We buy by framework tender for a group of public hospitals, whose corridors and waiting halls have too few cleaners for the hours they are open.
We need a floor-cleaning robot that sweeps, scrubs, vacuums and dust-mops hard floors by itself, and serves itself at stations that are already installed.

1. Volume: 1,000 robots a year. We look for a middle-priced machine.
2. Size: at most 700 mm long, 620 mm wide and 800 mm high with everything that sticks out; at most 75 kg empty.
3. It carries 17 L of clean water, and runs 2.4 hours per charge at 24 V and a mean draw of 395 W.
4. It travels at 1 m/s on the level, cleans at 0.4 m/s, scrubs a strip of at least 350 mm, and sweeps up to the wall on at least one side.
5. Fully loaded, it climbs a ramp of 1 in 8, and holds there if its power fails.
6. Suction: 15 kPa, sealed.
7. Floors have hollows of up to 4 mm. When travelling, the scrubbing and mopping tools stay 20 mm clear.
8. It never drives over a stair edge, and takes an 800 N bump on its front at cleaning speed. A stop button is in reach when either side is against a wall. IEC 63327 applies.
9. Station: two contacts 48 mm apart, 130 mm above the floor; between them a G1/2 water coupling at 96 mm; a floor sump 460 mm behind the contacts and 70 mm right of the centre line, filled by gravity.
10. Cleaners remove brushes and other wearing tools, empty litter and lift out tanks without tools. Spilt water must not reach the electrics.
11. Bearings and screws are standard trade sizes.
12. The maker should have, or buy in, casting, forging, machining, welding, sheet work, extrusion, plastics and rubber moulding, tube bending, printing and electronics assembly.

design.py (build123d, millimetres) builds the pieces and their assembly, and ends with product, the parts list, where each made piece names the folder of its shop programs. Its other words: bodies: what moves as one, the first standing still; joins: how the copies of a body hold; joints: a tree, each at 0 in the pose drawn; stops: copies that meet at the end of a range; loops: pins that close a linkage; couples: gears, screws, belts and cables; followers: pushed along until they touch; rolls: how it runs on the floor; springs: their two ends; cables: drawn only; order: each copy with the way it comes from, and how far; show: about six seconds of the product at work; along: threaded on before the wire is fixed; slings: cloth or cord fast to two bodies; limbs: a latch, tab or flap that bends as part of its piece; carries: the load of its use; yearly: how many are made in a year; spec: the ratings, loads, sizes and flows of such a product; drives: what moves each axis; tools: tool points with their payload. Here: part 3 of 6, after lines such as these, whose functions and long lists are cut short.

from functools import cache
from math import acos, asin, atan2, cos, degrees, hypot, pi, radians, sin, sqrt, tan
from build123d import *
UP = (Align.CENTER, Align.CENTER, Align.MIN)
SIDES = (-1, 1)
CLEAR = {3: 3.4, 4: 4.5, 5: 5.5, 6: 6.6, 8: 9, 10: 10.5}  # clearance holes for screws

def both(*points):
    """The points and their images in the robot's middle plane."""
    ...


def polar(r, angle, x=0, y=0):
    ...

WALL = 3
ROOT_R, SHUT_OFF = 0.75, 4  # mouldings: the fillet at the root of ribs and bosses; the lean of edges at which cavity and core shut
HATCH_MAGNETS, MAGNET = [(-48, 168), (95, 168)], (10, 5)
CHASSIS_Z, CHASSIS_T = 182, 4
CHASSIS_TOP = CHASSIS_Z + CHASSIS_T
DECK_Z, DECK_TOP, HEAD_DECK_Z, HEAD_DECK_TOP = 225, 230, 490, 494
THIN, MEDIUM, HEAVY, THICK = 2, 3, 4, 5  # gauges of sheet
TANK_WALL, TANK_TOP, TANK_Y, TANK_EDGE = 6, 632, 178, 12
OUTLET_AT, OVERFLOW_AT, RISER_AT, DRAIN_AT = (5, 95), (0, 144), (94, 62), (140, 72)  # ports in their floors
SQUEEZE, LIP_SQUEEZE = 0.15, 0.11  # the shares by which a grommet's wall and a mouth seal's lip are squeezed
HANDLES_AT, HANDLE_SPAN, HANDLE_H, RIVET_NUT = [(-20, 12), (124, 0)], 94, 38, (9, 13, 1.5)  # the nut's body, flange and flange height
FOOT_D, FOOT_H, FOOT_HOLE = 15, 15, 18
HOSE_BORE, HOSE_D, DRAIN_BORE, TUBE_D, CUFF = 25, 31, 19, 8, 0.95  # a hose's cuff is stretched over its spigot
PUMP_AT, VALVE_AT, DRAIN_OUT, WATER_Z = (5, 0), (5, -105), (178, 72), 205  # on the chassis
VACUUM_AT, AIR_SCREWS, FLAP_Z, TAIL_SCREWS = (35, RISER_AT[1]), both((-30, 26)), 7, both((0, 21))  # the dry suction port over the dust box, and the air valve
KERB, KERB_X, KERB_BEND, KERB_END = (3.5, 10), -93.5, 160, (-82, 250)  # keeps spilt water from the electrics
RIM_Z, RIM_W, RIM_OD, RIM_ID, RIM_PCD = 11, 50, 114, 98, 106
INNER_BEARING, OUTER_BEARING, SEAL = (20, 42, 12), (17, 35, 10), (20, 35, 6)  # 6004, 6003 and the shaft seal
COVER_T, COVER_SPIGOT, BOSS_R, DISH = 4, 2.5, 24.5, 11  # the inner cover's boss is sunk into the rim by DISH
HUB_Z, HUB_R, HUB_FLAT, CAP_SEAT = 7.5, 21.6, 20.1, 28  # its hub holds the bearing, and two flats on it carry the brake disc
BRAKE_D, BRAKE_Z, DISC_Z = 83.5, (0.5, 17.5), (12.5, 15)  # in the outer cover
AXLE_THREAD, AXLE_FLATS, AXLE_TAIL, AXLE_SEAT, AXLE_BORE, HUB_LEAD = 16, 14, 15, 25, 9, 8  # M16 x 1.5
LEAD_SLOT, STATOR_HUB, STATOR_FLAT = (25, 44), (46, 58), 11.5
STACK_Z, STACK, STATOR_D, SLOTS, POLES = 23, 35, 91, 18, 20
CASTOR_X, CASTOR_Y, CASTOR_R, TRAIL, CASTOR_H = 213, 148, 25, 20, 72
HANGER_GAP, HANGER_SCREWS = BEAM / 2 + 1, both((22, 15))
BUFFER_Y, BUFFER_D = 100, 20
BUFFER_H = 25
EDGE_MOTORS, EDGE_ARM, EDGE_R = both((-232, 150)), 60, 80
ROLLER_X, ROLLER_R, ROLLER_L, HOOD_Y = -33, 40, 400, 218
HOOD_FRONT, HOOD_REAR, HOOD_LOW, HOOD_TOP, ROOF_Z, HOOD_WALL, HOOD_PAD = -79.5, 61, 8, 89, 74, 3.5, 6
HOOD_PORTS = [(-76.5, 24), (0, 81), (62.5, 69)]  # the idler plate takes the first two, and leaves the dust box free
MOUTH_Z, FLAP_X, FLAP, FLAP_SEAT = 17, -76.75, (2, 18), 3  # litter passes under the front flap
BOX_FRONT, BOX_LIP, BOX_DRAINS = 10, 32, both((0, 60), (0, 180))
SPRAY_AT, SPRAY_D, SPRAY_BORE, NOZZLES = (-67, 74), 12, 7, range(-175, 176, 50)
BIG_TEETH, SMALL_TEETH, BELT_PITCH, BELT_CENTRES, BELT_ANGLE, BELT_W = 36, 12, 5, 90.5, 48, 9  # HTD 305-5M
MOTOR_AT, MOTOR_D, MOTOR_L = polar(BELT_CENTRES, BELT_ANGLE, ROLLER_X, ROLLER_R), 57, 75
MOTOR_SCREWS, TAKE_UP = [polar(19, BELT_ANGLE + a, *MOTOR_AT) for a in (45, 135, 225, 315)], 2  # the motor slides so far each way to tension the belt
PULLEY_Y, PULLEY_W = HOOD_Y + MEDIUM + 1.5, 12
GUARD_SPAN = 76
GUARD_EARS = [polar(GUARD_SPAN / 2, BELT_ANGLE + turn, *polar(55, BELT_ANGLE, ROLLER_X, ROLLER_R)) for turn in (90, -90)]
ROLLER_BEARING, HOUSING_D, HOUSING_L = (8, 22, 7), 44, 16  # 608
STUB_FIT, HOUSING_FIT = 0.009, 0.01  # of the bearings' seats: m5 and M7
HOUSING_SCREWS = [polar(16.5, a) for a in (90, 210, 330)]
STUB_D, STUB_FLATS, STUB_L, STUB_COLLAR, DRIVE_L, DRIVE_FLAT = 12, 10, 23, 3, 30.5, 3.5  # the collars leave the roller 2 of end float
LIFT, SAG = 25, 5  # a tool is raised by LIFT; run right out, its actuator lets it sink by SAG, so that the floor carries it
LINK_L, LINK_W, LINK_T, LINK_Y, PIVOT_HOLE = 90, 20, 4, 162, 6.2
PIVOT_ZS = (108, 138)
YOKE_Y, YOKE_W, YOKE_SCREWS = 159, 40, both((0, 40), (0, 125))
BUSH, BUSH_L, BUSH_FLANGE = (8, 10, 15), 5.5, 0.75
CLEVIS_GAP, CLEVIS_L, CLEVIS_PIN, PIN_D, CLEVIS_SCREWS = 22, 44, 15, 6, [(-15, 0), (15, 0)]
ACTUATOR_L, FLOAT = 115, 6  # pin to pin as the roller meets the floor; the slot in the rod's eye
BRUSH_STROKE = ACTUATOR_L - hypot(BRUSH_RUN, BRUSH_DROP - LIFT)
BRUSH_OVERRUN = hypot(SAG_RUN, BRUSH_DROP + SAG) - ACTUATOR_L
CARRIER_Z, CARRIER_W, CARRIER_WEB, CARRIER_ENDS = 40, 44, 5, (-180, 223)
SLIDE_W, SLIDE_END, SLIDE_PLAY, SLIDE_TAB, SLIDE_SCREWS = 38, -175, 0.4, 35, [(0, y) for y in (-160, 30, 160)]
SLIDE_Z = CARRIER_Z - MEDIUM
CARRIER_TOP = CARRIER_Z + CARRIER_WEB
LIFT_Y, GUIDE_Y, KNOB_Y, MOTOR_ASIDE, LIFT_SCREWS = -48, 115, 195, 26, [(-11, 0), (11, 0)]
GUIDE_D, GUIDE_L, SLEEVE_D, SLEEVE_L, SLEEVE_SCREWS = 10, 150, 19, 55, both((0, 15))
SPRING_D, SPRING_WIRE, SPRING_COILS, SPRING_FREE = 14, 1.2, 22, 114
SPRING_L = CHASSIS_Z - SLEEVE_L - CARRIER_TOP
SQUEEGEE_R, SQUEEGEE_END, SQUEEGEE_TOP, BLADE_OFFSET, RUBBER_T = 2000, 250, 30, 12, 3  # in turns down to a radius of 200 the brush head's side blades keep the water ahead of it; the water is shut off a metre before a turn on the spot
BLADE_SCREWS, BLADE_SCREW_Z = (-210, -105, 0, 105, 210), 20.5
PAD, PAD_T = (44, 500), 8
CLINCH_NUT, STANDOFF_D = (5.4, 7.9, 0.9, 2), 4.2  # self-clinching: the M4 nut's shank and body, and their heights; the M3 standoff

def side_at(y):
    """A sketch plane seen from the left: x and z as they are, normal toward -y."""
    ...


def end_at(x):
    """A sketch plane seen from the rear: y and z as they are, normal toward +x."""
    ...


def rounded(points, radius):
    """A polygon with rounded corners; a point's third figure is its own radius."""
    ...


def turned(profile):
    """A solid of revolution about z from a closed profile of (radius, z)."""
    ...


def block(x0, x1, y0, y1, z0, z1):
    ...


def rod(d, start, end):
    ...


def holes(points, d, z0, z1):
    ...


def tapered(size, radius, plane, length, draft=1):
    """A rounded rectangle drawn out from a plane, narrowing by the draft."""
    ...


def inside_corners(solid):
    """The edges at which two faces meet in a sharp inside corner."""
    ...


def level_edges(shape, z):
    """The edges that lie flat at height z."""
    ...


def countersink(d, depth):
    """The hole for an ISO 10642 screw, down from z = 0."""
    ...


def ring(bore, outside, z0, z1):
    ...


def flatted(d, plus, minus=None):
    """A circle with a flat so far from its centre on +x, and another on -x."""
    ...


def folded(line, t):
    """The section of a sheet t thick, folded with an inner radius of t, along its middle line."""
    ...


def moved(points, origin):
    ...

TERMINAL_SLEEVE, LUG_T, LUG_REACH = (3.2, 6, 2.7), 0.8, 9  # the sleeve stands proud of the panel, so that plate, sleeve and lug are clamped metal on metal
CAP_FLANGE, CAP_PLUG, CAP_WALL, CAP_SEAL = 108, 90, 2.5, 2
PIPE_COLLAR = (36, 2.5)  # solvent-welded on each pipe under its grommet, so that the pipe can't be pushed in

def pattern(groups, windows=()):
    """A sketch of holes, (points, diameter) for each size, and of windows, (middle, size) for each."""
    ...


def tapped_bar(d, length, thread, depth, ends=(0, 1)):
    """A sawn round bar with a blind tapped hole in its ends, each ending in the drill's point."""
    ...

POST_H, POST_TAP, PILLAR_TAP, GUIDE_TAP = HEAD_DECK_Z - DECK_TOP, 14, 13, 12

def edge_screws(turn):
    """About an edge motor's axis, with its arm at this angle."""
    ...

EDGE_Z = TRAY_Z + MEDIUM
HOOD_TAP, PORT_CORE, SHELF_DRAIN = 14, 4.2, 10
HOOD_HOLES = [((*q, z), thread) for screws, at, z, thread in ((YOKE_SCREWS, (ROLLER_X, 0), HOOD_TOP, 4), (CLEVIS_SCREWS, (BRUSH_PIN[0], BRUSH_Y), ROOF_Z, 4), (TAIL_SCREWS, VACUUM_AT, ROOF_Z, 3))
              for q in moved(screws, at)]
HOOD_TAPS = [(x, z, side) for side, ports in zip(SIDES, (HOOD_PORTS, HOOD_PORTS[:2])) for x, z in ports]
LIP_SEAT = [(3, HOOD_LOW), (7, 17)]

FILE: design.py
@cache
def hood_section():
    """The roller's tunnel, and behind it the pocket in which the dust box slides."""
    front, rear, shelf, roof = HOOD_FRONT + HOOD_WALL, HOOD_REAR - HOOD_WALL, HOOD_LOW + HOOD_WALL, ROOF_Z - HOOD_PAD
    with BuildSketch() as s:
        add(rounded([(2 * FLAP_X - HOOD_FRONT, HOOD_PORTS[0][1], 0), (2 * FLAP_X - HOOD_FRONT, MOUTH_Z), (HOOD_FRONT, MOUTH_Z), (HOOD_FRONT, HOOD_TOP, 9), (-6, HOOD_TOP, 6), (10, ROOF_Z, 4), (HOOD_PORTS[2][0], ROOF_Z, 0), (HOOD_PORTS[2][0], ROOF_Z - 8, 0),
                     (HOOD_REAR, ROOF_Z - 8, 0), (HOOD_REAR, HOOD_LOW, 3), *LIP_SEAT, (BOX_FRONT + 0.5, 17), (BOX_FRONT + 0.5, shelf), (rear, shelf),
                     (rear, roof), (BOX_FRONT - 0.4, roof), (BOX_FRONT - 0.4, roof - 5), (6, roof - 5), (6, roof + 2, 2), (-8, HOOD_TOP - HOOD_PAD, 4), (front, HOOD_TOP - HOOD_PAD, 5), (front, HOOD_PORTS[0][1], 0)], 0.5))
        for port, r in zip(HOOD_PORTS, (5.5, 5.5, 4.9)):
            with Locations(port):
                Circle(r)
                Circle(PORT_CORE / 2, mode=Mode.SUBTRACT)
        with Locations((FLAP_X, MOUTH_Z)):
            Rectangle(FLAP[0] + 0.2, 2 * FLAP_SEAT, mode=Mode.SUBTRACT)
    return s.sketch


def make_brush_hood():
    with BuildPart() as p:
        with BuildSketch(Plane.XZ):
            add(hood_section())
        extrude(amount=HOOD_Y, both=True)
        add([rod(5, (x, side * HOOD_Y, z), (x, side * (HOOD_Y - HOOD_TAP), z)) for x, z, side in HOOD_TAPS], mode=Mode.SUBTRACT)
        add([rod(thread, (x, y, z), (x, y, z - HOOD_PAD - 1)) for (x, y, z), thread in HOOD_HOLES], mode=Mode.SUBTRACT)
        add(holes(moved(BOX_DRAINS, BOX_AT), SHELF_DRAIN, HOOD_LOW, HOOD_LOW + HOOD_WALL), mode=Mode.SUBTRACT)
        add(holes([VACUUM_AT], HOSE_BORE - 4, ROOF_Z - HOOD_PAD, ROOF_Z), mode=Mode.SUBTRACT)
    return p.part


STRIP_Y = HOOD_Y - FLAP[0] - 0.5
FLAP_SECTION = [(FLAP_X + side * FLAP[0] / 2, MOUTH_Z + FLAP_SEAT - z) for side, z in ((-1, 0), (1, 0), (1, FLAP[1]), (-1, FLAP[1]))]
LIP_SECTION = [LIP_SEAT[1], LIP_SEAT[0], (-12, 1), (-12.6, 2), (0.8, 10), (4.7, 18)]


# Blades along both ends of the head fence the water in from the front flap to the squeegee. Their x runs inward from the hood's end
SIDE_X, SHELF_X, SIDE_H, SHELF_W = (-78, 2.5), (3, 62), 16, 12
SIDE_SECTION = [(0, 0), (FLAP[0], 0), (FLAP[0], SIDE_H), (0, SIDE_H)]
SHELF_SECTION = [(0, 0), (FLAP[0], 0), (FLAP[0], HOOD_LOW - FLAP[0]), (SHELF_W, HOOD_LOW - FLAP[0]), (SHELF_W, HOOD_LOW), (0, HOOD_LOW)]
SIDE_HALF, SHELF_HALF = ((x1 - x0) / 2 for x0, x1 in (SIDE_X, SHELF_X))


def hood_strip(section, half=STRIP_Y):
    with BuildPart() as p:
        with BuildSketch(Plane.XZ):
            add(rounded(section, 0))
        extrude(amount=half, both=True)
    return p.part


def make_front_flap():
    """Gives way to litter, and keeps the suction at the floor."""
    return hood_strip(FLAP_SECTION)


def make_sweeping_lip():
    """The ramp behind the roller, up which grit is swept into the dust box."""
    return hood_strip(LIP_SECTION)


def make_side_blade():
    """Bonded inside an end plate, beside the roller; the right one comes off with the idler plate."""
    return hood_strip(SIDE_SECTION, SIDE_HALF)


def make_shelf_blade():
    """Bonded under the hood's shelf, it carries the side blade on to the squeegee."""
    return hood_strip(SHELF_SECTION, SHELF_HALF)


HOUSING_HOLES = moved(HOUSING_SCREWS, (ROLLER_X, ROLLER_R))


def end_plate(rear, ports, groups, outer):
    """An end of the brush head, with x and y for the robot's x and z. The housing's screws are countersunk from the face at z = outer."""
    x, z = HOOD_PORTS[0]
    with BuildPart() as p:
        with BuildSketch():
            add(rounded([(HOOD_FRONT - 1, HOOD_TOP), (HOOD_FRONT - 1, z + 14), (x - 6, z + 5), (x - 6, MOUTH_Z - 1), (x + 12, HOOD_LOW - 1), *rear], 5))
            add(pattern([(ports, CLEAR[5]), ([(ROLLER_X, ROLLER_R)], 16), ([SPRAY_AT], 8.4), *groups]), mode=Mode.SUBTRACT)
        extrude(amount=MEDIUM)
        with Locations(*[Pos(x, y, outer) * Rot(0 if outer else 180, 0, 0) for x, y in HOUSING_HOLES]):
            add(countersink(3, MEDIUM), mode=Mode.SUBTRACT)
    return p.part


MOTOR_PILOT = 25


def make_drive_plate():
    """Under its rear screw it is cut back, so that the sunk head passes the end of the raised squeegee."""
    crown, reach = MOTOR_AT[1] + MOTOR_D / 2 + 1, HOOD_PORTS[2][0] + 6.5
    rear = [(HOOD_REAR, HOOD_LOW - 1), (HOOD_REAR, 57), (reach, 65), (reach, 78), (58, crown, 20), (0, crown, 20), (-40, HOOD_TOP + 12), (-44, HOOD_TOP)]
    with BuildPart() as p:
        add(end_plate(rear, HOOD_PORTS, [(GUARD_EARS, 3)], MEDIUM))
        with BuildSketch():
            for points, d in (([MOTOR_AT], MOTOR_PILOT + 0.2), (MOTOR_SCREWS, CLEAR[3])):
                with Locations(*points):
                    SlotCenterToCenter(2 * TAKE_UP, d, rotation=BELT_ANGLE)
        extrude(amount=MEDIUM, mode=Mode.SUBTRACT)
    return p.part


def make_idler_plate():
    """Comes off with two thumb screws, and frees the roller; the dust box slides out past it."""
    return end_plate([(BOX_FRONT - 1.5, HOOD_LOW - 1), (BOX_FRONT - 1.5, HOOD_TOP)], HOOD_PORTS[:2], [], 0)


HOUSING_R = (ROLLER_BEARING[1] - HOUSING_FIT) / 2
HOUSING_BORE = [(HOUSING_R + 0.5, 0), (HOUSING_R, 0.5), (HOUSING_R, 2 * ROLLER_BEARING[2]), (8, 2 * ROLLER_BEARING[2]), (8, HOUSING_L)]


def make_bearing_housing():
    """Holds two bearings against the end plate at z = 0; its lip keeps hair out."""
    with BuildPart() as p:
        add(turned([*HOUSING_BORE, (HOUSING_D / 2 - 0.5, HOUSING_L), (HOUSING_D / 2, HOUSING_L - 0.5), (HOUSING_D / 2, 0.5), (HOUSING_D / 2 - 0.5, 0)]))
        add(holes(HOUSING_SCREWS, 3, 0, HOUSING_L), mode=Mode.SUBTRACT)
    return p.part


def stub_profile(length):
    r = (ROLLER_BEARING[0] + STUB_FIT) / 2
    return [(STUB_D / 2 - 1, -STUB_L), (STUB_D / 2, 1 - STUB_L), (STUB_D / 2, 0), (r, 0), (r, length - 0.5), (r - 0.5, length)]


def stub(length):
    """A roller's journal; z = 0 is the shoulder on the bearing, and the flats key into the roller."""
    with BuildPart() as p:
        add(turned([(0, -STUB_L), *stub_profile(length), (0, length)]))
        add([block(x, x + 3, -8, 8, -STUB_L, -STUB_COLLAR) for x in (STUB_FLATS / 2, -STUB_FLATS / 2 - 3)], mode=Mode.SUBTRACT)
    return p.part


IDLER_L, PULLEY_SEAT = 2 * ROLLER_BEARING[2] + 1, PULLEY_Y - HOOD_Y + 2 * ROLLER_BEARING[2]


def make_idler_shaft():
    return stub(IDLER_L)


def make_drive_shaft():
    with BuildPart() as p:
        add(stub(DRIVE_L))
        add(block(DRIVE_FLAT, 6, -6, 6, PULLEY_SEAT, DRIVE_L), mode=Mode.SUBTRACT)
    return p.part


def belt_outline(big, small):
    """The hull of two circles of these radii, about the roller and the motor."""
    turn = degrees(acos((big - small) / BELT_CENTRES))
    roller = (ROLLER_X, ROLLER_R)
    with BuildSketch() as s:
        with BuildLine():
            a = ThreePointArc(*[polar(big, BELT_ANGLE + t, *roller) for t in (turn, 180, -turn)])
            b = ThreePointArc(*[polar(small, BELT_ANGLE + t, *MOTOR_AT) for t in (-turn, 0, turn)])
            Line(a @ 1, b @ 0)
            Line(b @ 1, a @ 0)
        make_face()
    return s.sketch


GUARD_R, GUARD_H, GUARD_WALL = (34.5, 26.5), 17, 2


def guard_body(inset, height):
    with BuildPart() as p:
        with BuildSketch():
            add(belt_outline(GUARD_R[0] - inset, GUARD_R[1] - inset))
        extrude(amount=height, taper=1.5)
    return p.part


def make_belt_guard():
    """z = 0 lies on the drive plate; x and y are the robot's x and z."""
    with BuildPart() as p:
        with BuildSketch():
            with Locations(Pos(*[sum(v) / 2 for v in zip(*GUARD_EARS)]) * Rot(0, 0, BELT_ANGLE + 90)):
                SlotCenterToCenter(GUARD_SPAN, 12)
            add(pattern([(GUARD_EARS, CLEAR[3])]), mode=Mode.SUBTRACT)
        extrude(amount=WALL)
        add(guard_body(0, GUARD_H))
        add(guard_body(GUARD_WALL, GUARD_H - GUARD_WALL), mode=Mode.SUBTRACT)
        fillet(level_edges(p, GUARD_H - GUARD_WALL), GUARD_WALL / 2)
        fillet(level_edges(p, GUARD_H), 1.5 * GUARD_WALL)
    return p.part


BOX_WALL, BOX_PLAY, BOX_DETENT, BOX_TAB = 2, 2, 1, (30, 26, 17)  # the tab's width, reach and finger hole
BOX = (HOOD_REAR - HOOD_WALL - BOX_FRONT - 1.5 * BOX_PLAY, 2 * HOOD_Y - BOX_PLAY, ROOF_Z - HOOD_PAD - BOX_PLAY - HOOD_LOW - HOOD_WALL)
BOX_AT = (BOX_FRONT + (BOX_PLAY + BOX[0]) / 2, BOX_PLAY / 2, HOOD_LOW + HOOD_WALL)


def box_body(inset, floor, rise=0):
    return tapered((BOX[0] - 2 * inset, BOX[1] - 2 * inset), 5 - inset, Plane((0, 0, BOX[2] + rise), x_dir=(1, 0, 0), z_dir=(0, 0, -1)), BOX[2] + rise - floor)


def box_mouth():
    with BuildPart() as p:
        with BuildSketch(end_at(-BOX[0])):
            add(rounded([(-ROLLER_L / 2, BOX_LIP - BOX_AT[2], 4), (ROLLER_L / 2, BOX_LIP - BOX_AT[2], 4), (ROLLER_L / 2 + 3, BOX[2] + 40), (-ROLLER_L / 2 - 3, BOX[2] + 40)], 0))
        extrude(amount=BOX[0])
    return p.part

def make_dust_box():
    """A drawer. The roller throws litter over its low front wall; water drains through its floor, ahead of the squeegee.
    The collar round the last drain drops into the hood's shelf, and keeps it in."""
    width, reach, finger = BOX_TAB
    with BuildPart() as p:
        add(box_body(0, 0))
        with BuildSketch(Plane.XY.offset(BOX[2])):
            with Locations((0, BOX[1] / 2)):
                RectangleRounded(width, 2 * reach, 10)
            with Locations((0, (BOX[1] + reach) / 2)):
                Circle(finger / 2, mode=Mode.SUBTRACT)
        extrude(amount=-BOX_WALL - 0.5)
        with Locations((*BOX_DRAINS[-1], -BOX_DETENT)):
            Cone(3, 4, BOX_DETENT, align=UP)
        add(box_body(BOX_WALL, BOX_WALL), mode=Mode.SUBTRACT)
        add([box_mouth(), *holes(BOX_DRAINS, 4, -BOX_DETENT, BOX_WALL)], mode=Mode.SUBTRACT)
    return p.part


NOZZLE_D, SPRAY_TAP = 1.5, 12


def make_spray_bar():
    """A tube along y with a row of nozzles beneath; both ends are tapped M8, for an elbow and a plug with thread sealant."""
    with BuildPart() as p:
        with BuildSketch(Plane.XZ):
            Circle(SPRAY_D / 2)
            Circle(SPRAY_BORE / 2, mode=Mode.SUBTRACT)
        extrude(amount=HOOD_Y, both=True)
        add([rod(8, (0, side * HOOD_Y, 0), (0, side * (HOOD_Y - SPRAY_TAP), 0)) for side in SIDES], mode=Mode.SUBTRACT)
        add(holes([(0, y) for y in NOZZLES], NOZZLE_D, -SPRAY_D, 0), mode=Mode.SUBTRACT)
    return p.part


def make_yoke():
    """Lies on the hood at z = 0; the four links hang it from the wheel brackets."""
    y, top, w = YOKE_Y - MEDIUM / 2, PIVOT_ZS[1] - HOOD_TOP + 10, YOKE_W / 2
    with BuildPart() as p:
        with BuildSketch(end_at(-w)):
            add(folded([(-y, top), (-y, MEDIUM / 2), (y, MEDIUM / 2), (y, top)], MEDIUM))
        extrude(amount=YOKE_W)
        with BuildSketch(Plane.XZ):
            add(rounded([(-w - 1, -1), (w + 1, -1), (w + 1, 18), (10, top - 1, 7), (-10, top - 1, 7), (-w - 1, 18)], 0))
            add(pattern([([(0, z - HOOD_TOP) for z in PIVOT_ZS], PIVOT_HOLE)]), mode=Mode.SUBTRACT)
        extrude(amount=YOKE_Y + 1, both=True, mode=Mode.INTERSECT)
        add(holes(YOKE_SCREWS, CLEAR[4], 0, MEDIUM), mode=Mode.SUBTRACT)
    return p.part


def make_link():
    with BuildPart() as p:
        with BuildSketch():
            with Locations((LINK_L / 2, 0)):
                SlotCenterToCenter(LINK_L, LINK_W)
            add(pattern([([(0, 0), (LINK_L, 0)], BUSH[1])]), mode=Mode.SUBTRACT)
        extrude(amount=LINK_T)
    return p.part


# ================================================================ lifts, squeegee and pad
def make_clevis():
    """z = 0 is its seat; the pin lies along y."""
    y, top, w = (CLEVIS_GAP + THIN) / 2, CLEVIS_PIN + 8, CLEVIS_L / 2
    with BuildPart() as p:
        with BuildSketch(end_at(-w)):
            add(folded([(-y, top), (-y, THIN / 2), (y, THIN / 2), (y, top)], THIN))
        extrude(amount=CLEVIS_L)
        with BuildSketch(Plane.XZ):
            add(rounded([(-w - 1, -1), (w + 1, -1), (w + 1, 10), (6, top - 1, 4), (-6, top - 1, 4), (-w - 1, 10)], 0))
            add(pattern([([(0, CLEVIS_PIN)], PIN_D)]), mode=Mode.SUBTRACT)
        extrude(amount=CLEVIS_GAP, both=True, mode=Mode.INTERSECT)
        add(holes(CLEVIS_SCREWS, CLEAR[4], 0, THIN), mode=Mode.SUBTRACT)
    return p.part


def carrier_section():
    """z = 0 is the web's underside; two ribs stand on it, and two lips hang under it."""
    w, slot, floor = CARRIER_W / 2, SLIDE_W / 2 + SLIDE_PLAY, -MEDIUM - SLIDE_PLAY
    half = [(w - THIN, CARRIER_WEB), (w - THIN, 12), (w, 12), (w, floor - THIN), (14.5, floor - THIN), (14.5, floor), (slot, floor, 0.3), (slot, 0, 0.3)]
    return rounded(half + [(-q[0], *q[1:]) for q in half[::-1]], 0.5)


CARRIER_SCREWS, CARRIER_PORT = [*both((0, GUIDE_Y)), (0, LIFT_Y)], (0, RISER_AT[1])


def make_tool_carrier():
    """A rail on two guide rods; squeegee or pad slides into it from the right, and one knob locks it."""
    with BuildPart() as p:
        with BuildSketch(side_at(CARRIER_ENDS[1])):
            add(carrier_section())
        extrude(amount=CARRIER_ENDS[1] - CARRIER_ENDS[0])
        with BuildSketch():
            add(pattern([([CARRIER_PORT], HOSE_BORE - 4), (moved(TAIL_SCREWS, CARRIER_PORT), 3), ([(0, KNOB_Y)], CLEAR[6])]))
        extrude(amount=CARRIER_WEB, mode=Mode.SUBTRACT)
        with Locations(*[Pos(x, y) * Rot(180, 0, 0) for x, y in CARRIER_SCREWS]):
            add(countersink(5, CARRIER_WEB), mode=Mode.SUBTRACT)
    return p.part


def make_tool_slide():
    """Screwed onto squeegee or pad holder; z = 0 is its underside. Its tab is the pull, and stops on the rail's end."""
    y = CARRIER_ENDS[1] + 1.5 * MEDIUM
    with BuildPart() as p:
        with BuildSketch(end_at(-SLIDE_W / 2)):
            add(folded([(SLIDE_END, MEDIUM / 2), (y, MEDIUM / 2), (y, SLIDE_TAB)], MEDIUM))
        extrude(amount=SLIDE_W)
        chamfer(p.edges().filter_by(Axis.Z).group_by(Axis.Y)[0], 5)
        fillet(p.edges().filter_by(Axis.Y).group_by(Axis.Z)[-1], 6)
        add(rod(17, (0, y - MEDIUM, SLIDE_TAB - 13), (0, y + MEDIUM, SLIDE_TAB - 13)), mode=Mode.SUBTRACT)
        add(holes([CARRIER_PORT], HOSE_BORE - 4, 0, MEDIUM) + holes([(0, KNOB_Y)], 6, 0, MEDIUM), mode=Mode.SUBTRACT)
        with Locations(*[(x, y, MEDIUM) for x, y in SLIDE_SCREWS]):
            add(countersink(4, MEDIUM), mode=Mode.SUBTRACT)
    return p.part


def make_guide_rod():
    return tapped_bar(GUIDE_D, GUIDE_L, 5, GUIDE_TAP, ends=(0,))


def make_tool_spring():
    return ring(SPRING_D - 2 * SPRING_WIRE, SPRING_D, 0, SPRING_L)


def bowed(section, half):
    """A section of (offset toward the rear, z), bowed so that the squeegee's ends lead its middle; half is its half length."""
    angle = degrees(half / SQUEEGEE_R)
    with BuildPart() as p:
        with BuildSketch(Plane((-SQUEEGEE_R, 0, 0), x_dir=(cos(radians(angle)), -sin(radians(angle)), 0), z_dir=(-sin(radians(angle)), -cos(radians(angle)), 0))):
            add(rounded([(SQUEEGEE_R + q[0], *q[1:]) for q in section], 0))
        revolve(axis=Axis((-SQUEEGEE_R, 0, 0), (0, 0, 1)), revolution_arc=2 * angle)
    return p.part


JAW_Z, GROOVE_Z = 14, SQUEEGEE_TOP - WALL
INSERT_D, INSERT_L, INSERT_HOLE = 5.6, 5.7, 7  # the hole for an M4 heat-set insert, and its depth


def insert_boss(z0):
    r = INSERT_D / 2
    return turned([(0, z0), (6 + (SLIDE_Z - z0) * tan(radians(1)), z0), (6, SLIDE_Z), (r, SLIDE_Z), (r, SLIDE_Z - INSERT_HOLE), (0, SLIDE_Z - INSERT_HOLE)])


def blade_groove(u):
    return bowed([(u - 1.45, JAW_Z), (u + 1.45, JAW_Z), (u + 1.3, GROOVE_Z, ROOT_R), (u - 1.3, GROOVE_Z, ROOT_R)], SQUEEGEE_END + 9)


def between_ends(inset=0):
    """The room between the squeegee body's leaning end faces, so far inside them."""
    return tapered((120, 2 * (SQUEEGEE_END - inset)), 2, Plane.XY.offset(JAW_Z), 20, SHUT_OFF)


def on_bow(y, z=0):
    """A place so far along the squeegee's middle line; its x points to the rear, square to the blades."""
    return Pos(-SQUEEGEE_R, 0) * Rot(0, 0, degrees(y / SQUEEGEE_R)) * Pos(SQUEEGEE_R, 0, z)


def blade_holes():
    return [on_bow(y, BLADE_SCREW_Z) * rod(CLEAR[4], (-20, 0, 0), (20, 0, 0)) for y in BLADE_SCREWS]


def make_squeegee_body(drilled=True):
    """Two grooves take the blades, and five screws pass through them; the channel between the blades leads up through slide and rail to the hose."""
    outer, inner, r = BLADE_OFFSET + 4, BLADE_OFFSET - 4, HOSE_BORE / 2
    with BuildPart() as channel:
        add(bowed([(-inner, JAW_Z), (inner, JAW_Z), (inner - 0.2, GROOVE_Z), (0.2 - inner, GROOVE_Z)], SQUEEGEE_END + 8))
        add(between_ends(2.5), mode=Mode.INTERSECT)
        with Locations(*[on_bow(y, GROOVE_Z + 0.5) * Pos(0, side * 3.6) * Rot(180, 0, 0) for y in BLADE_SCREWS for side in SIDES]):  # a pair of ribs takes each screw's pull
            add(tapered((2 * inner + 2, 2.2), 0.6, Plane.XY, GROOVE_Z + 0.5 - JAW_Z, 0.6), mode=Mode.SUBTRACT)
        fillet(channel.edges() - level_edges(channel, JAW_Z), ROOT_R)
    with BuildPart() as p:
        add(bowed([(-outer, JAW_Z), (outer, JAW_Z), (outer - 0.3, SQUEEGEE_TOP - 1.2), (outer - 1.5, SQUEEGEE_TOP), (1.5 - outer, SQUEEGEE_TOP), (0.3 - outer, SQUEEGEE_TOP - 1.2)], SQUEEGEE_END + 8))
        add(between_ends(), mode=Mode.INTERSECT)
        add(channel.part, mode=Mode.SUBTRACT)
        add([blade_groove(side * BLADE_OFFSET) for side in SIDES] + (blade_holes() if drilled else []), mode=Mode.SUBTRACT)
        rim = level_edges(p, SQUEEGEE_TOP)
        with Locations(*SLIDE_SCREWS):
            add(insert_boss(GROOVE_Z + 0.5))
        fillet(level_edges(p, SQUEEGEE_TOP) - rim, ROOT_R)
        with Locations(CARRIER_PORT):
            add(turned([(r - 2, SQUEEGEE_TOP - 1), (r + 0.7, SQUEEGEE_TOP - 1), (r + 0.5, SLIDE_Z), (r - 1.85, SLIDE_Z)]))
        with BuildSketch(Plane.XY.offset(GROOVE_Z)):
            with Locations(CARRIER_PORT):
                add(flatted(2 * r - 4.4, inner - 1.5, inner + 0.4))
        extrude(amount=WALL, mode=Mode.SUBTRACT)
    return p.part


BLADE_HALF, NOTCHES, NOTCH = SQUEEGEE_END - 2, range(-180, 181, 60), (5, 6)
PLUG_T, PLUG_Y = 8, BLADE_HALF - 6


def blade(u):
    with BuildPart() as p:
        add(bowed([(u - RUBBER_T / 2, 0), (u + RUBBER_T / 2, 0), (u + RUBBER_T / 2, GROOVE_Z), (u - RUBBER_T / 2, GROOVE_Z)], BLADE_HALF))
        add(blade_holes(), mode=Mode.SUBTRACT)
    return p.part


def make_rear_blade():
    return blade(BLADE_OFFSET)


def make_front_blade():
    """Its notches let the water into the channel."""
    with BuildPart() as p:
        add(blade(-BLADE_OFFSET))
        with Locations(*[on_bow(y) * Pos(-BLADE_OFFSET, 0) for y in NOTCHES]):
            Box(2 * RUBBER_T, *NOTCH, align=UP, mode=Mode.SUBTRACT)
    return p.part


def plug_outline():
    low, high = BLADE_OFFSET - RUBBER_T / 2 - 0.05, BLADE_OFFSET - 4.4
    half = [(low, 0), (low, JAW_Z), (high, JAW_Z), (high, JAW_Z + 6)]
    return half + [(-x, z) for x, z in half[::-1]]


def make_blade_plug():
    """Bonded between the blades' tips, it shuts the channel's end down to the floor. x and y are across the blades and up."""
    with BuildPart() as p:
        with BuildSketch():
            add(rounded(plug_outline(), 0))
        extrude(amount=PLUG_T)
    return p.part


def make_pad_holder():
    """A ribbed tray over the dust pad, with a tower for each of the slide's screws."""
    floor = Plane.XY.offset(PAD_T + WALL)
    with BuildPart() as p:
        add(tapered(PAD, 16, Plane.XY.offset(PAD_T), 12))
        add(tapered((PAD[0] - 5.6, PAD[1] - 5.6), 13.2, floor, 10, -1), mode=Mode.SUBTRACT)
        add(tapered((2.2, PAD[1] - 3), 1, floor.offset(-0.5), 9.5))
        with Locations(*SLIDE_SCREWS):
            add(tapered((PAD[0] - 3, 2.2), 1, floor.offset(-0.5), 9.5))
            add(insert_boss(PAD_T + 1))
        fillet(inside_corners(p.part).filter_by_position(Axis.Z, PAD_T, PAD_T + 10), ROOT_R)
        with Locations(*SLIDE_SCREWS):
            add(turned([(0, PAD_T), (3.8, PAD_T), (3.4, SLIDE_Z - INSERT_HOLE - 2.5), (0, SLIDE_Z - INSERT_HOLE - 2.5)]), mode=Mode.SUBTRACT)
    return p.part


# ================================================================ standard parts
KEY = {3: 2, 4: 2.5, 5: 3, 6: 4}
BUTTON_HEAD = {3: (5.7, 1.65), 4: (7.6, 2.2), 5: (9.5, 2.75), 6: (10.5, 3.3)}


def socketed(profile, key, top, depth):
    with BuildPart() as p:
        add(turned(profile))
        with BuildSketch(Plane.XY.offset(top)):
            RegularPolygon(key / 2, 6, major_radius=False)
        extrude(amount=-depth, mode=Mode.SUBTRACT)
    return p.part


@cache
def make_button_screw(d, length):
    """ISO 7380."""
    head, h = BUTTON_HEAD[d]
    return socketed([(0, -length), (0.39 * d, -length), (d / 2, 0.11 * d - length), (d / 2, 0), (head / 2, 0), (head / 2, 0.15 * h), (0.42 * head, 0.55 * h), (0.21 * head, h), (0, h)], KEY[d], h, 0.6 * h)


@cache
def make_sunk_screw(d, length):
    """ISO 10642."""
    return socketed([(0, -length), (0.4 * d, -length), (d / 2, 0.1 * d - length), (d / 2, -0.62 * d), (1.12 * d, 0), (0, 0)], KEY[d], 0, 0.4 * d)


@cache
def make_nut(d, flats, h, collar=0):
    """ISO 4032, or with its nylon collar ISO 10511."""
    with BuildPart() as p:
        with BuildSketch():
            RegularPolygon(flats / 2, 6, major_radius=False)
        extrude(amount=h)
        if collar:
            with Locations((0, 0, h)):
                Cone(0.47 * flats, 0.4 * flats, collar, align=UP)
        Cylinder(d / 2, h + collar, align=UP, mode=Mode.SUBTRACT)
    return p.part


SHOULDER, SHOULDER_THREAD = 10, 11  # ISO 7379; the links' long bushes fill the shoulder


def make_set_screw(d, length, key):
    """ISO 4026; z = 0 is its socket end."""
    return socketed([(0, -length), (0.35 * d, -length), (d / 2, 0.15 * d - length), (d / 2, 0), (0, 0)], key, 0, length / 2.5)


def make_shoulder_screw():
    """z = 0 is the shoulder's end, on the work."""
    r = BUSH[0] / 2 - 0.02
    return socketed([(0, -SHOULDER_THREAD), (2.5, -SHOULDER_THREAD), (3, 0.5 - SHOULDER_THREAD), (3, 0), (r, 0), (r, SHOULDER), (6.5, SHOULDER), (6.5, SHOULDER + 5), (6, SHOULDER + 5.5), (0, SHOULDER + 5.5)], 4, SHOULDER + 5.5, 3)


def make_bush(length=BUSH_L):
    """z = 0 is the flange's seat."""
    bore, d, flange = (v / 2 for v in BUSH)
    return turned([(bore + 0.02, BUSH_FLANGE - length), (d - 0.3, BUSH_FLANGE - length), (d + 0.03, BUSH_FLANGE - length + 0.5), (d + 0.03, 0), (flange, 0), (flange, BUSH_FLANGE), (bore + 0.02, BUSH_FLANGE)])


def make_clevis_pin(d, grip):
    """Its head bears at z = 0; the groove takes a DIN 6799 clip."""
    r, groove = d / 2 - 0.03, CLIP[d][0] / 2
    return turned([(0, 2), (d / 2 + 2, 2), (d / 2 + 2, 0), (r, 0), (r, -grip - 0.2), (groove, -grip - 0.2), (groove, -grip - 0.95), (r, -grip - 0.95), (r, -grip - 2.5), (r - 0.5, -grip - 3), (0, -grip - 3)])


CLIP = {6: (5, 11), 8: (6, 12)}
CLEVIS_GRIP, BEAM_GRIP = CLEVIS_GAP + 2 * THIN, 2 * (HANGER_GAP + THICK)


def make_clip(d):
    """DIN 6799; it opens toward +x."""
    groove, outside = CLIP[d]
    with BuildPart() as p:
        add(ring(groove, outside, 0, 0.7))
        add(block(0, outside, -0.43 * groove, 0.43 * groove, 0, 0.7), mode=Mode.SUBTRACT)
    return p.part


RACE = {8: 12.5, 17: 22.8, 20: 27}


def make_inner_ring(size):
    return ring(size[0], RACE[size[0]], 0, size[2])


def make_outer_ring(size):
    r, w = size[1] / 2, size[2]
    return turned([(RACE[size[0]] / 2 + 0.25, 0), (r - 0.3, 0), (r, 0.3), (r, w - 0.3), (r - 0.3, w), (RACE[size[0]] / 2 + 0.25, w)])


def make_knob(d, stud, across, lobes):
    """A hand screw: a lobed grip on a neck; it bears at z = 0."""
    with BuildPart() as p:
        add(turned([(0, -stud), (d / 2, -stud), (d / 2, 0), (d, 0), (d, 2 * d), (across / 2, 2 * d), (across / 2, 3.5 * d, 2), (0, 3.5 * d)]))
        with PolarLocations(0.62 * across, lobes):
            Cylinder(0.2 * across, 4 * d, align=UP, mode=Mode.SUBTRACT)
    return p.part


def make_stud(d, length):
    """Self-clinching; z = 0 is flush with the sheet's far face."""
    return turned([(0, 0), (d / 2, 0), (d / 2, length - 0.1 * d), (0.4 * d, length), (0, length)])


def make_clinch_nut():
    shank, body, low, high = CLINCH_NUT
    return turned([(2, -low), (shank / 2, -low), (shank / 2, 0), (body / 2, 0), (body / 2, high), (2, high)])


def make_magnet():
    r, h = MAGNET[0] / 2, MAGNET[1]
    return turned([(0, 0), (r - 0.15, 0), (r, 0.2), (r, h - 0.2), (r - 0.15, h), (0, h)])


EDGING_LINING, EDGING_LIP, EDGING_T, MAIN_COLLAR = 1, 2.5, 0.8, 2.8  # the main window's collar keeps spilt water off the pack


def make_edging(size, t, collar=EDGING_T):
    """A U strip round a cable window in a sheet t thick; one size is a round hole. z = 0 is the sheet's underside."""
    with BuildPart() as p:
        for grow, z, height in ((0, 0, t), (EDGING_LIP, -EDGING_T, EDGING_T), (EDGING_LIP, t, collar)):
            with BuildSketch(Plane.XY.offset(z)):
                for g, mode in ((grow, Mode.ADD), (-EDGING_LINING, Mode.SUBTRACT)):
                    if len(size) > 1:
                        RectangleRounded(size[0] + 2 * g, size[1] + 2 * g, 6 + g, mode=mode)
                    else:
                        Circle(size[0] / 2 + g, mode=mode)
            extrude(amount=height)
    return p.part


def make_kerb():
    """A strip across the tank deck, between the tanks and the electrics; it passes behind the front posts."""
    (width, height), (x, y) = KERB, KERB_END
    way = [(x, -y), (x, -KERB_BEND - 25), (KERB_X, -KERB_BEND), (KERB_X, KERB_BEND), (x, KERB_BEND + 25), (x, y)]
    with BuildPart() as p:
        with BuildSketch():
            add(rounded(way + [(u - width, v) for u, v in way[::-1]], 0))
        extrude(amount=height)
    return p.part


def make_lug():
    """An angled ring terminal; z = 0 is its seat."""
    with BuildPart() as p:
        with BuildSketch():
            with Locations((0, 3.5)):
                SlotCenterToCenter(7, 7, rotation=90)
            Circle(1.6, mode=Mode.SUBTRACT)
        extrude(amount=LUG_T)
        add(rod(5, (0, 7, 0), (0, 7, LUG_REACH)))
    return p.part


# ================================================================ bought units: wheels and castors
BRAKE_LEAD_R = 20.5


def make_stator_core():
    with BuildPart() as p:
        with BuildSketch(Plane.XY.offset(STACK_Z)):
            Circle(STATOR_D / 2)
            Circle(24, mode=Mode.SUBTRACT)
            with PolarLocations(0, SLOTS):
                add(stator_slot(STATOR_D / 2 + 1), mode=Mode.SUBTRACT)
        extrude(amount=STACK)
        add(ring(AXLE_SEAT + 4, 50, 48, 52))
        add(holes([(BRAKE_LEAD_R, 0)], 5, 48, 52), mode=Mode.SUBTRACT)
        with BuildSketch(Plane.XY.offset(STATOR_HUB[0])):
            Circle(AXLE_SEAT / 2 + 4.5)
            add(flatted(AXLE_SEAT - 0.03, AXLE_SEAT, STATOR_FLAT), mode=Mode.SUBTRACT)
        extrude(amount=STATOR_HUB[1] - STATOR_HUB[0])
    return p.part


def stator_slot(mouth):
    return rounded([(29, -2), (42, -4.4), (43, -1), (mouth, -1), (mouth, 1), (43, 1), (42, 4.4), (29, 2)], 0)


def make_winding():
    with BuildPart() as p:
        with BuildSketch(Plane.XY.offset(STACK_Z)):
            with PolarLocations(0, SLOTS):
                add(rounded([(29.3, -1.8), (41.6, -4), (41.6, 4), (29.3, 1.8)], 0))
        extrude(amount=STACK)
        add([ring(56, 85, z, z + 3) for z in (STACK_Z - 3, STACK_Z + STACK)])
    return p.part


def make_sensor_board():
    """Three Hall sensors and the encoder's read head."""
    with BuildPart() as p:
        add(ring(2 * BOSS_R + 3, 84, STACK_Z - 4.6, STACK_Z - 3))
        add(block(-50, 0, -50, 50, 0, 50), mode=Mode.SUBTRACT)
        add(block(BOSS_R + 1.6, BOSS_R + 3.2, -4, 4, STACK_Z - 3.5, STACK_Z - 0.2))  # solder tabs
    return p.part


def make_hub_terminal():
    """Potted into the axle's slot, where it ends the lead and seals the bore."""
    with BuildPart() as p:
        with BuildSketch(end_at(-1)):
            with Locations((0, sum(LEAD_SLOT) / 2)):
                SlotOverall(LEAD_SLOT[1] - LEAD_SLOT[0] - 0.1, AXLE_BORE + 0.9, rotation=90)
        extrude(amount=STATOR_FLAT + 0.5)
    return p.part


def make_brake_body():
    """In the outer cover's frame. Keyed on the axle's flat; its coil, springs and armature are inside."""
    r, (z0, z1), (d0, d1), bore = BRAKE_D / 2, BRAKE_Z, DISC_Z, HUB_R + 1.5
    with BuildPart() as p:
        add(turned([(AXLE_SEAT / 2 + 2, z0), (r, z0), (r, z1, 1), (28, z1), (28, d1 + 0.1), (37, d1 + 0.1), (37, d0 - 0.1), (bore, d0 - 0.1), (bore, z0 + 4), (AXLE_SEAT / 2 + 2, z0 + 4)]))
        with BuildSketch(Plane.XY.offset(STATOR_HUB[1] - RIM_Z - RIM_W)):
            Circle(AXLE_SEAT / 2 + 4.5)
            add(flatted(AXLE_SEAT - 0.03, AXLE_SEAT, STATOR_FLAT), mode=Mode.SUBTRACT)
        extrude(amount=7.5)
    return p.part


def make_brake_disc():
    with BuildPart() as p:
        with BuildSketch(Plane.XY.offset(DISC_Z[0])):
            Circle(36)
            add(flatted(2 * HUB_R + 0.8, HUB_FLAT + 0.35, HUB_FLAT + 0.35), mode=Mode.SUBTRACT)
        extrude(amount=DISC_Z[1] - DISC_Z[0])
    return p.part


def make_magnet_ring():
    with BuildPart() as p:
        add(ring(STATOR_D + 1, RIM_ID - 0.06, -STACK / 2 - 0.5, STACK / 2 + 0.5))
        with PolarLocations(STATOR_D / 2 + 1, POLES):
            Box(3.6, 1, STACK + 1, mode=Mode.SUBTRACT)
    return p.part


def make_shaft_seal():
    bore, d, w = SEAL
    return turned([(d / 2, 0), (d / 2, w), (bore / 2 + 0.5, w), (bore / 2, 1.5), (bore / 2 + 1.5, 1.5), (bore / 2 + 2, w - 1.5), (d / 2 - 1.5, w - 1.5), (d / 2 - 1.5, 0)])


def make_castor_stem():
    """z = 0 is the floor."""
    return turned([(0, 56), (15, 56), (15, 59), (10, 59), (10, 63), (18, 63), (18, 66), (11, 66), (11, CASTOR_H), (5, CASTOR_H), (5, CASTOR_H + 53), (0, CASTOR_H + 53)])


def make_castor_fork():
    with BuildPart() as p:
        add(turned([(10.05, 59.05), (17, 59.05), (17, 53), (20, 53), (20, 62.95), (10.05, 62.95)]))
        for y in (-11, 13):
            with BuildSketch(side_at(y)):
                add(rounded([(-15, 55), (TRAIL, CASTOR_R - 14, 6), (TRAIL + 11, CASTOR_R, 6), (15, 55)], 0))
            extrude(amount=2)
        add(rod(8, (TRAIL, -15, CASTOR_R), (TRAIL, 15, CASTOR_R)))
    return p.part


def make_castor_wheel():
    r = CASTOR_R
    return turned([(4.04, -10.8), (8, -10.8), (8, -6), (r - 7, -6), (r - 7, -9), (r, -9, 4), (r, 9, 4), (r - 7, 9), (r - 7, 6), (8, 6), (8, 10.8), (4.04, 10.8)])


def make_buffer():
    """z = 0 is its seat; the stud points up."""
    return turned([(0, 8), (2.5, 8), (2.5, 0), (BUFFER_D / 2, 0), (BUFFER_D / 2, -BUFFER_H, 3), (0, -BUFFER_H)])


# ================================================================ bought units: brushes and lifts
def make_roller():
    """Eight rows of bristles in a chevron on a core, with a keyed socket in each end."""
    half = ROLLER_L / 2
    with BuildPart() as p:
        Cylinder(22, ROLLER_L)
        for angle in range(0, 360, 45):
            with BuildSketch(Plane.YZ.rotated((0, 0, angle)).offset(15)):
                add(rounded([(-9, -half + 1), (5, 0), (-9, half - 1), (-4, half - 1), (10, 0), (-4, -half + 1)], 0))
            extrude(amount=ROLLER_R)
        Cylinder(ROLLER_R, ROLLER_L, mode=Mode.INTERSECT)
        for z in (-half, half - STUB_L + STUB_COLLAR - 1):
            with BuildSketch(Plane.XY.offset(z)):
                add(flatted(STUB_D + 0.1, STUB_FLATS / 2 + 0.05, STUB_FLATS / 2 + 0.05))
            extrude(amount=STUB_L - STUB_COLLAR + 1, mode=Mode.SUBTRACT)
        add([turned([(0, side * half), (STUB_D / 2 + 2, side * half), (STUB_FLATS / 2, side * (half - 3)), (0, side * (half - 3))]) for side in SIDES], mode=Mode.SUBTRACT)  # lead-ins
    return p.part


def pulley_r(teeth):
    return teeth * BELT_PITCH / pi / 2 - 0.57


def make_pulley(teeth):
    """Only the small one has flanges: the belt is hooked over it, and slid onto the large one."""
    r = pulley_r(teeth)
    with BuildPart() as p:
        with BuildSketch():
            Circle(r)
            with PolarLocations(r - 0.5, teeth):
                Circle(1.5, mode=Mode.SUBTRACT)
        extrude(amount=PULLEY_W)
        if teeth == SMALL_TEETH:
            add([rod(2 * r + 5, (0, 0, z), (0, 0, z + 1)) for z in (0, PULLEY_W - 1)])
        with BuildSketch():
            add(flatted(ROLLER_BEARING[0] + 0.02, DRIVE_FLAT + 0.01))
        extrude(amount=PULLEY_W, mode=Mode.SUBTRACT)
        add(rod(3, (0, 0, PULLEY_W / 2), (r, 0, PULLEY_W / 2)), mode=Mode.SUBTRACT)  # the set screw bears on the flat
    return p.part


def make_belt():
    big, small = pulley_r(BIG_TEETH), pulley_r(SMALL_TEETH)
    with BuildPart() as p:
        with BuildSketch():
            add(belt_outline(big + 1.7, small + 1.7))
            add(belt_outline(big + 0.02, small + 0.02), mode=Mode.SUBTRACT)
        extrude(amount=BELT_W)
    return p.part


def make_roller_motor():
    """z = 0 is its face."""
    r = MOTOR_D / 2
    with BuildPart() as p:
        add(turned([(4.03, 2), (MOTOR_PILOT / 2, 2), (MOTOR_PILOT / 2, 0), (r, 0), (r, -MOTOR_L, 3), (0, -MOTOR_L), (0, 6 - MOTOR_L), (4.03, 6 - MOTOR_L), (4.03, 12 - MOTOR_L),
                    (14, 12 - MOTOR_L), (14, -12), (4.03, -12)]))
        add(holes(moved(MOTOR_SCREWS, [-v for v in MOTOR_AT]), 3, -9, 0), mode=Mode.SUBTRACT)
        add(block(-7, 7, -5, 5, -MOTOR_L - 6, -MOTOR_L))
    return p.part


def make_motor_rotor():
    seat, end = PULLEY_Y - HOOD_Y, PULLEY_Y - HOOD_Y + PULLEY_W
    with BuildPart() as p:
        add(turned([(0, end), (4, end), (4, -12.1), (13.5, -12.1), (13.5, 12.1 - MOTOR_L), (4, 12.1 - MOTOR_L), (4, 7 - MOTOR_L), (0, 7 - MOTOR_L)]))
        add(block(DRIVE_FLAT, 6, -6, 6, seat, end), mode=Mode.SUBTRACT)
    return p.part


EDGE_MOTOR_H, EDGE_SHAFT, EDGE_CASE = 88, 13, 17  # on the short shaft the brush's hub clears the foot of a ramp


def make_edge_motor():
    """z = 0 is the gear case's underside; the shaft points down at the origin, and the motor stands at the arm's other end, toward -x."""
    with BuildPart() as p:
        with BuildSketch():
            with Locations((-EDGE_ARM / 2, 0)):
                SlotCenterToCenter(EDGE_ARM, 24)
            with Locations((-EDGE_ARM, 0)):
                Circle(17)
        extrude(amount=EDGE_CASE)
        add(ring(6.06, 12, -3, 0))
        add(turned([(0, 0), (3.03, 0), (3.03, 9), (9, 9), (9, 14), (0, 14)]), mode=Mode.SUBTRACT)
        with Locations((-EDGE_ARM, 0)):
            add(turned([(0, EDGE_CASE), (16.5, EDGE_CASE), (16.5, EDGE_MOTOR_H, 2), (0, EDGE_MOTOR_H)]))
            add(block(-4, 4, -5, 5, EDGE_MOTOR_H, EDGE_MOTOR_H + 6))
            add(holes(edge_screws(0), 3, 0, 7), mode=Mode.SUBTRACT)
    return p.part


def make_edge_shaft():
    with BuildPart() as p:
        add(turned([(1.5, -EDGE_SHAFT), (3, -EDGE_SHAFT), (3, 9.1), (8.5, 9.1), (8.5, 13.9), (0, 13.9), (0, 8 - EDGE_SHAFT), (1.5, 8 - EDGE_SHAFT)]))
        add(block(2.5, 4, -4, 4, -EDGE_SHAFT, -4), mode=Mode.SUBTRACT)
    return p.part


def make_edge_brush():
    """Twelve tufts on a hub; z = 0 is the floor."""
    seat = EDGE_Z - EDGE_SHAFT
    with BuildPart() as p:
        add(turned([(CLEAR[3] / 2, seat - 3), (22, seat - 3), (22, seat + 2), (9, seat + 8), (CLEAR[3] / 2, seat + 8)]))
        with BuildSketch(Plane.XY.offset(seat)):
            add(flatted(6.06, 2.53))
        extrude(amount=8, mode=Mode.SUBTRACT)
        for angle in range(0, 360, 30):
            with BuildSketch(Plane.XZ.rotated((0, 0, angle))):
                add(rounded([(17, seat - 2), (EDGE_R - 8, 0), (EDGE_R, 0), (17, seat + 2)], 0))
            extrude(amount=2, both=True)
    return p.part


ROD_D, CASE_END, EYE_R = 14, 78, 8


def rod_room(end, stroke):
    """The bore in which an actuator's rod runs; the case ends at z = -end."""
    return [rod(ROD_D + 0.06, (0, 0, -end), (0, 0, 8 - end)), rod(ROD_D + 3.06, (0, 0, 8 - end), (0, 0, 20 + stroke - end))]


def make_brush_actuator():
    """Hangs from its pin, which lies along y; the motor lies beside the tube."""
    with BuildPart() as p:
        with BuildSketch(Plane.XZ):
            with Locations((0, -9)):
                SlotCenterToCenter(18, 2 * EYE_R, rotation=90)
            Circle(PIN_D / 2 + 0.02, mode=Mode.SUBTRACT)
        extrude(amount=CLEVIS_GAP / 2 - 0.2, both=True)
        with BuildSketch(Plane.XY.offset(-16)):
            with Locations((0, MOTOR_ASIDE / 2)):
                SlotCenterToCenter(MOTOR_ASIDE, 26, rotation=90)
        extrude(amount=-18)
        add([rod(23, (0, 0, -34), (0, 0, -CASE_END)), rod(24, (0, MOTOR_ASIDE, -34), (0, MOTOR_ASIDE, 2 - CASE_END))])
        add(rod_room(CASE_END, BRUSH_OVERRUN + BRUSH_STROKE), mode=Mode.SUBTRACT)
        add(rod(8, (0, MOTOR_ASIDE, -16), (0, MOTOR_ASIDE, -11)))  # the lead's socket
    return p.part


TOOL_CASE, TOOL_REACH, LIFT_SOCKET = 100, CHASSIS_Z - CARRIER_TOP, 8


def make_tool_actuator():
    """z = 0 is the gear case's face, under the chassis; the socket stands up through it."""
    with BuildPart() as p:
        with BuildSketch():
            with Locations((0, -MOTOR_ASIDE / 2)):
                RectangleRounded(34, MOTOR_ASIDE + 30, 8)
        extrude(amount=-20)
        add([rod(23, (0, 0, -20), (0, 0, -TOOL_CASE)), rod(24, (0, -MOTOR_ASIDE, -20), (0, -MOTOR_ASIDE, -70)), rod(8, (0, -MOTOR_ASIDE, 0), (0, -MOTOR_ASIDE, LIFT_SOCKET))])
        add(rod_room(TOOL_CASE, SAG + LIFT) + holes(LIFT_SCREWS, 4, -9, 0), mode=Mode.SUBTRACT)
    return p.part


def make_tool_rod():
    """It only pulls: when it is run out, the springs press the tool on the floor."""
    r, z = ROD_D / 2, SAG - TOOL_CASE
    return turned([(0, 12 - TOOL_REACH), (2.5, 12 - TOOL_REACH), (2.5, -TOOL_REACH), (r, -TOOL_REACH), (r, z + 8), (r + 1.5, z + 8), (r + 1.5, z + 20), (0, z + 20)])


def make_brush_rod():
    """The head hangs at the foot of the slot in its eye. Run right out, the pin lies in mid-slot and the head's weight is on the roller."""
    z = BRUSH_OVERRUN - CASE_END
    with BuildPart() as p:
        add([rod(ROD_D, (0, 0, 10 - ACTUATOR_L), (0, 0, z + 8)), rod(ROD_D + 3, (0, 0, z + 8), (0, 0, z + 20))])
        with BuildSketch(Plane.XZ):
            with Locations((0, FLOAT / 2 - ACTUATOR_L)):
                SlotCenterToCenter(FLOAT, 2 * EYE_R - 2, rotation=90)
                SlotCenterToCenter(FLOAT, PIN_D + 0.04, rotation=90, mode=Mode.SUBTRACT)
        extrude(amount=CLEVIS_GAP / 2 - 0.2, both=True)
    return p.part


def make_guide_sleeve():
    """z = 0 is the flange's seat."""
    with BuildPart() as p:
        with BuildSketch():
            RectangleRounded(25, 40, 9)
            add(pattern([(SLEEVE_SCREWS, CLEAR[4])]), mode=Mode.SUBTRACT)
        extrude(amount=-6)
        add(rod(SLEEVE_D, (0, 0, 0), (0, 0, -SLEEVE_L)))
        add(rod(GUIDE_D + 0.08, (0, 0, 0), (0, 0, -SLEEVE_L)), mode=Mode.SUBTRACT)
    return p.part


def make_dust_pad():
    with BuildPart() as p:
        with BuildSketch():
            RectangleRounded(*PAD, 16)
        extrude(amount=PAD_T)
        fillet(p.edges().group_by(Axis.Z)[0], 3)
    return p.part

# ================================================================ bought units: water and air
def make_grommet(hole, shaft, slides=False):
    """Its flange lies on the tank's outside at z = 0, and its bead snaps behind the wall. What is pulled out by hand slides in a narrow lip."""
    r, s = hole / 2, shaft / 2
    b = r - (r - s) / (1 - (LIP_SQUEEZE if slides else SQUEEZE))
    bore = [(s + 0.3, TANK_WALL + 4), (s + 0.3, 3.5), (b, 3.15), (b, 2.85), (s + 0.3, 2.5), (s + 0.3, -CAP_SEAL, 1.5)] if slides else [(b, TANK_WALL + 4), (b, -CAP_SEAL)]
    return turned([(r + 4, -CAP_SEAL), (r + 4, 0), (r, 0), (r, TANK_WALL), (r + 0.8, TANK_WALL + 0.5), (r - 0.5, TANK_WALL + 4), *bore])


SOCKET_TOP, PIPE_SOCKET = DECK_TOP + TANK_WALL + 2, DECK_TOP - CAP_SEAL - PIPE_COLLAR[1] - 0.5 - CHASSIS_TOP


def make_tank_valve(d, spigot):
    """Stands in a grommet in a tank's floor, at z = 0. The spigot that enters it lifts its poppet; poppet, spring and O-ring are left out."""
    r, bore = d / 2, spigot / 2 + 0.05
    with BuildPart() as p:
        add(turned([(bore + 1, -CAP_SEAL - 2), (r + 3, -CAP_SEAL - 2), (r + 3, -CAP_SEAL), (r, -CAP_SEAL), (r, 27), (r - 1, 28), (0, 28), (0, 21), (bore, 21), (bore, -CAP_SEAL - 1)]))
        with Locations((0, 0, TANK_WALL + 4)):
            with PolarLocations(0, 2, angular_range=180):
                Box(d, spigot / 2, 10, align=UP, mode=Mode.SUBTRACT)
    return p.part


def make_tank_handle():
    """A bridge handle along x; z = 0 is its feet."""
    x = HANDLE_SPAN / 2
    with BuildPart() as p:
        with BuildSketch(Plane.XZ):
            add(rounded([(-x - 8, 0), (-x - 7, HANDLE_H, 12), (x + 7, HANDLE_H, 12), (x + 8, 0), (x - 7.5, 0), (x - 7.5, HANDLE_H - 11, 6), (7.5 - x, HANDLE_H - 11, 6), (7.5 - x, 0)], 0))
        extrude(amount=8.5, both=True)
        add(holes([(-x, 0), (x, 0)], CLEAR[6], 0, HANDLE_FOOT) + holes([(-x, 0), (x, 0)], 11, HANDLE_FOOT, HANDLE_H), mode=Mode.SUBTRACT)
    return p.part


HANDLE_FOOT, RIVET_DEPTH = 6, 12


def make_rivet_nut():
    """Closed at its end; z = 0 is the tank's top. The bulge that it is set with is left out."""
    body, flange, h = RIVET_NUT
    return turned([(0, -RIVET_DEPTH - 3), (body / 2, -RIVET_DEPTH - 3), (body / 2, 0), (flange / 2, 0), (flange / 2, h), (3, h), (3, -RIVET_DEPTH), (0, -RIVET_DEPTH)])


def make_tank_foot():
    """z = 0 is its seat, and the stud points down; its tapered end finds the deck's hole."""
    r = FOOT_D / 2
    return socketed([(0, -10), (2.5, -10), (3, -9.5), (3, 0), (r, 0), (r, FOOT_H - 5), (r - 2.5, FOOT_H), (0, FOOT_H)], KEY[6], FOOT_H, 5)


def footed(points, width=12, screw=4, thickness=3):
    """A foot plate that reaches the screws at these points."""
    with BuildPart() as p:
        with BuildSketch():
            for x, y in points:
                with Locations(Pos(x / 2, y / 2) * Rot(0, 0, degrees(atan2(y, x)))):
                    SlotCenterToCenter(hypot(x, y), width)
            add(pattern([(points, CLEAR[screw])]), mode=Mode.SUBTRACT)
        extrude(amount=thickness)
    return p.part


PORT_H, PORT_REACH = WATER_Z - CHASSIS_TOP, 26
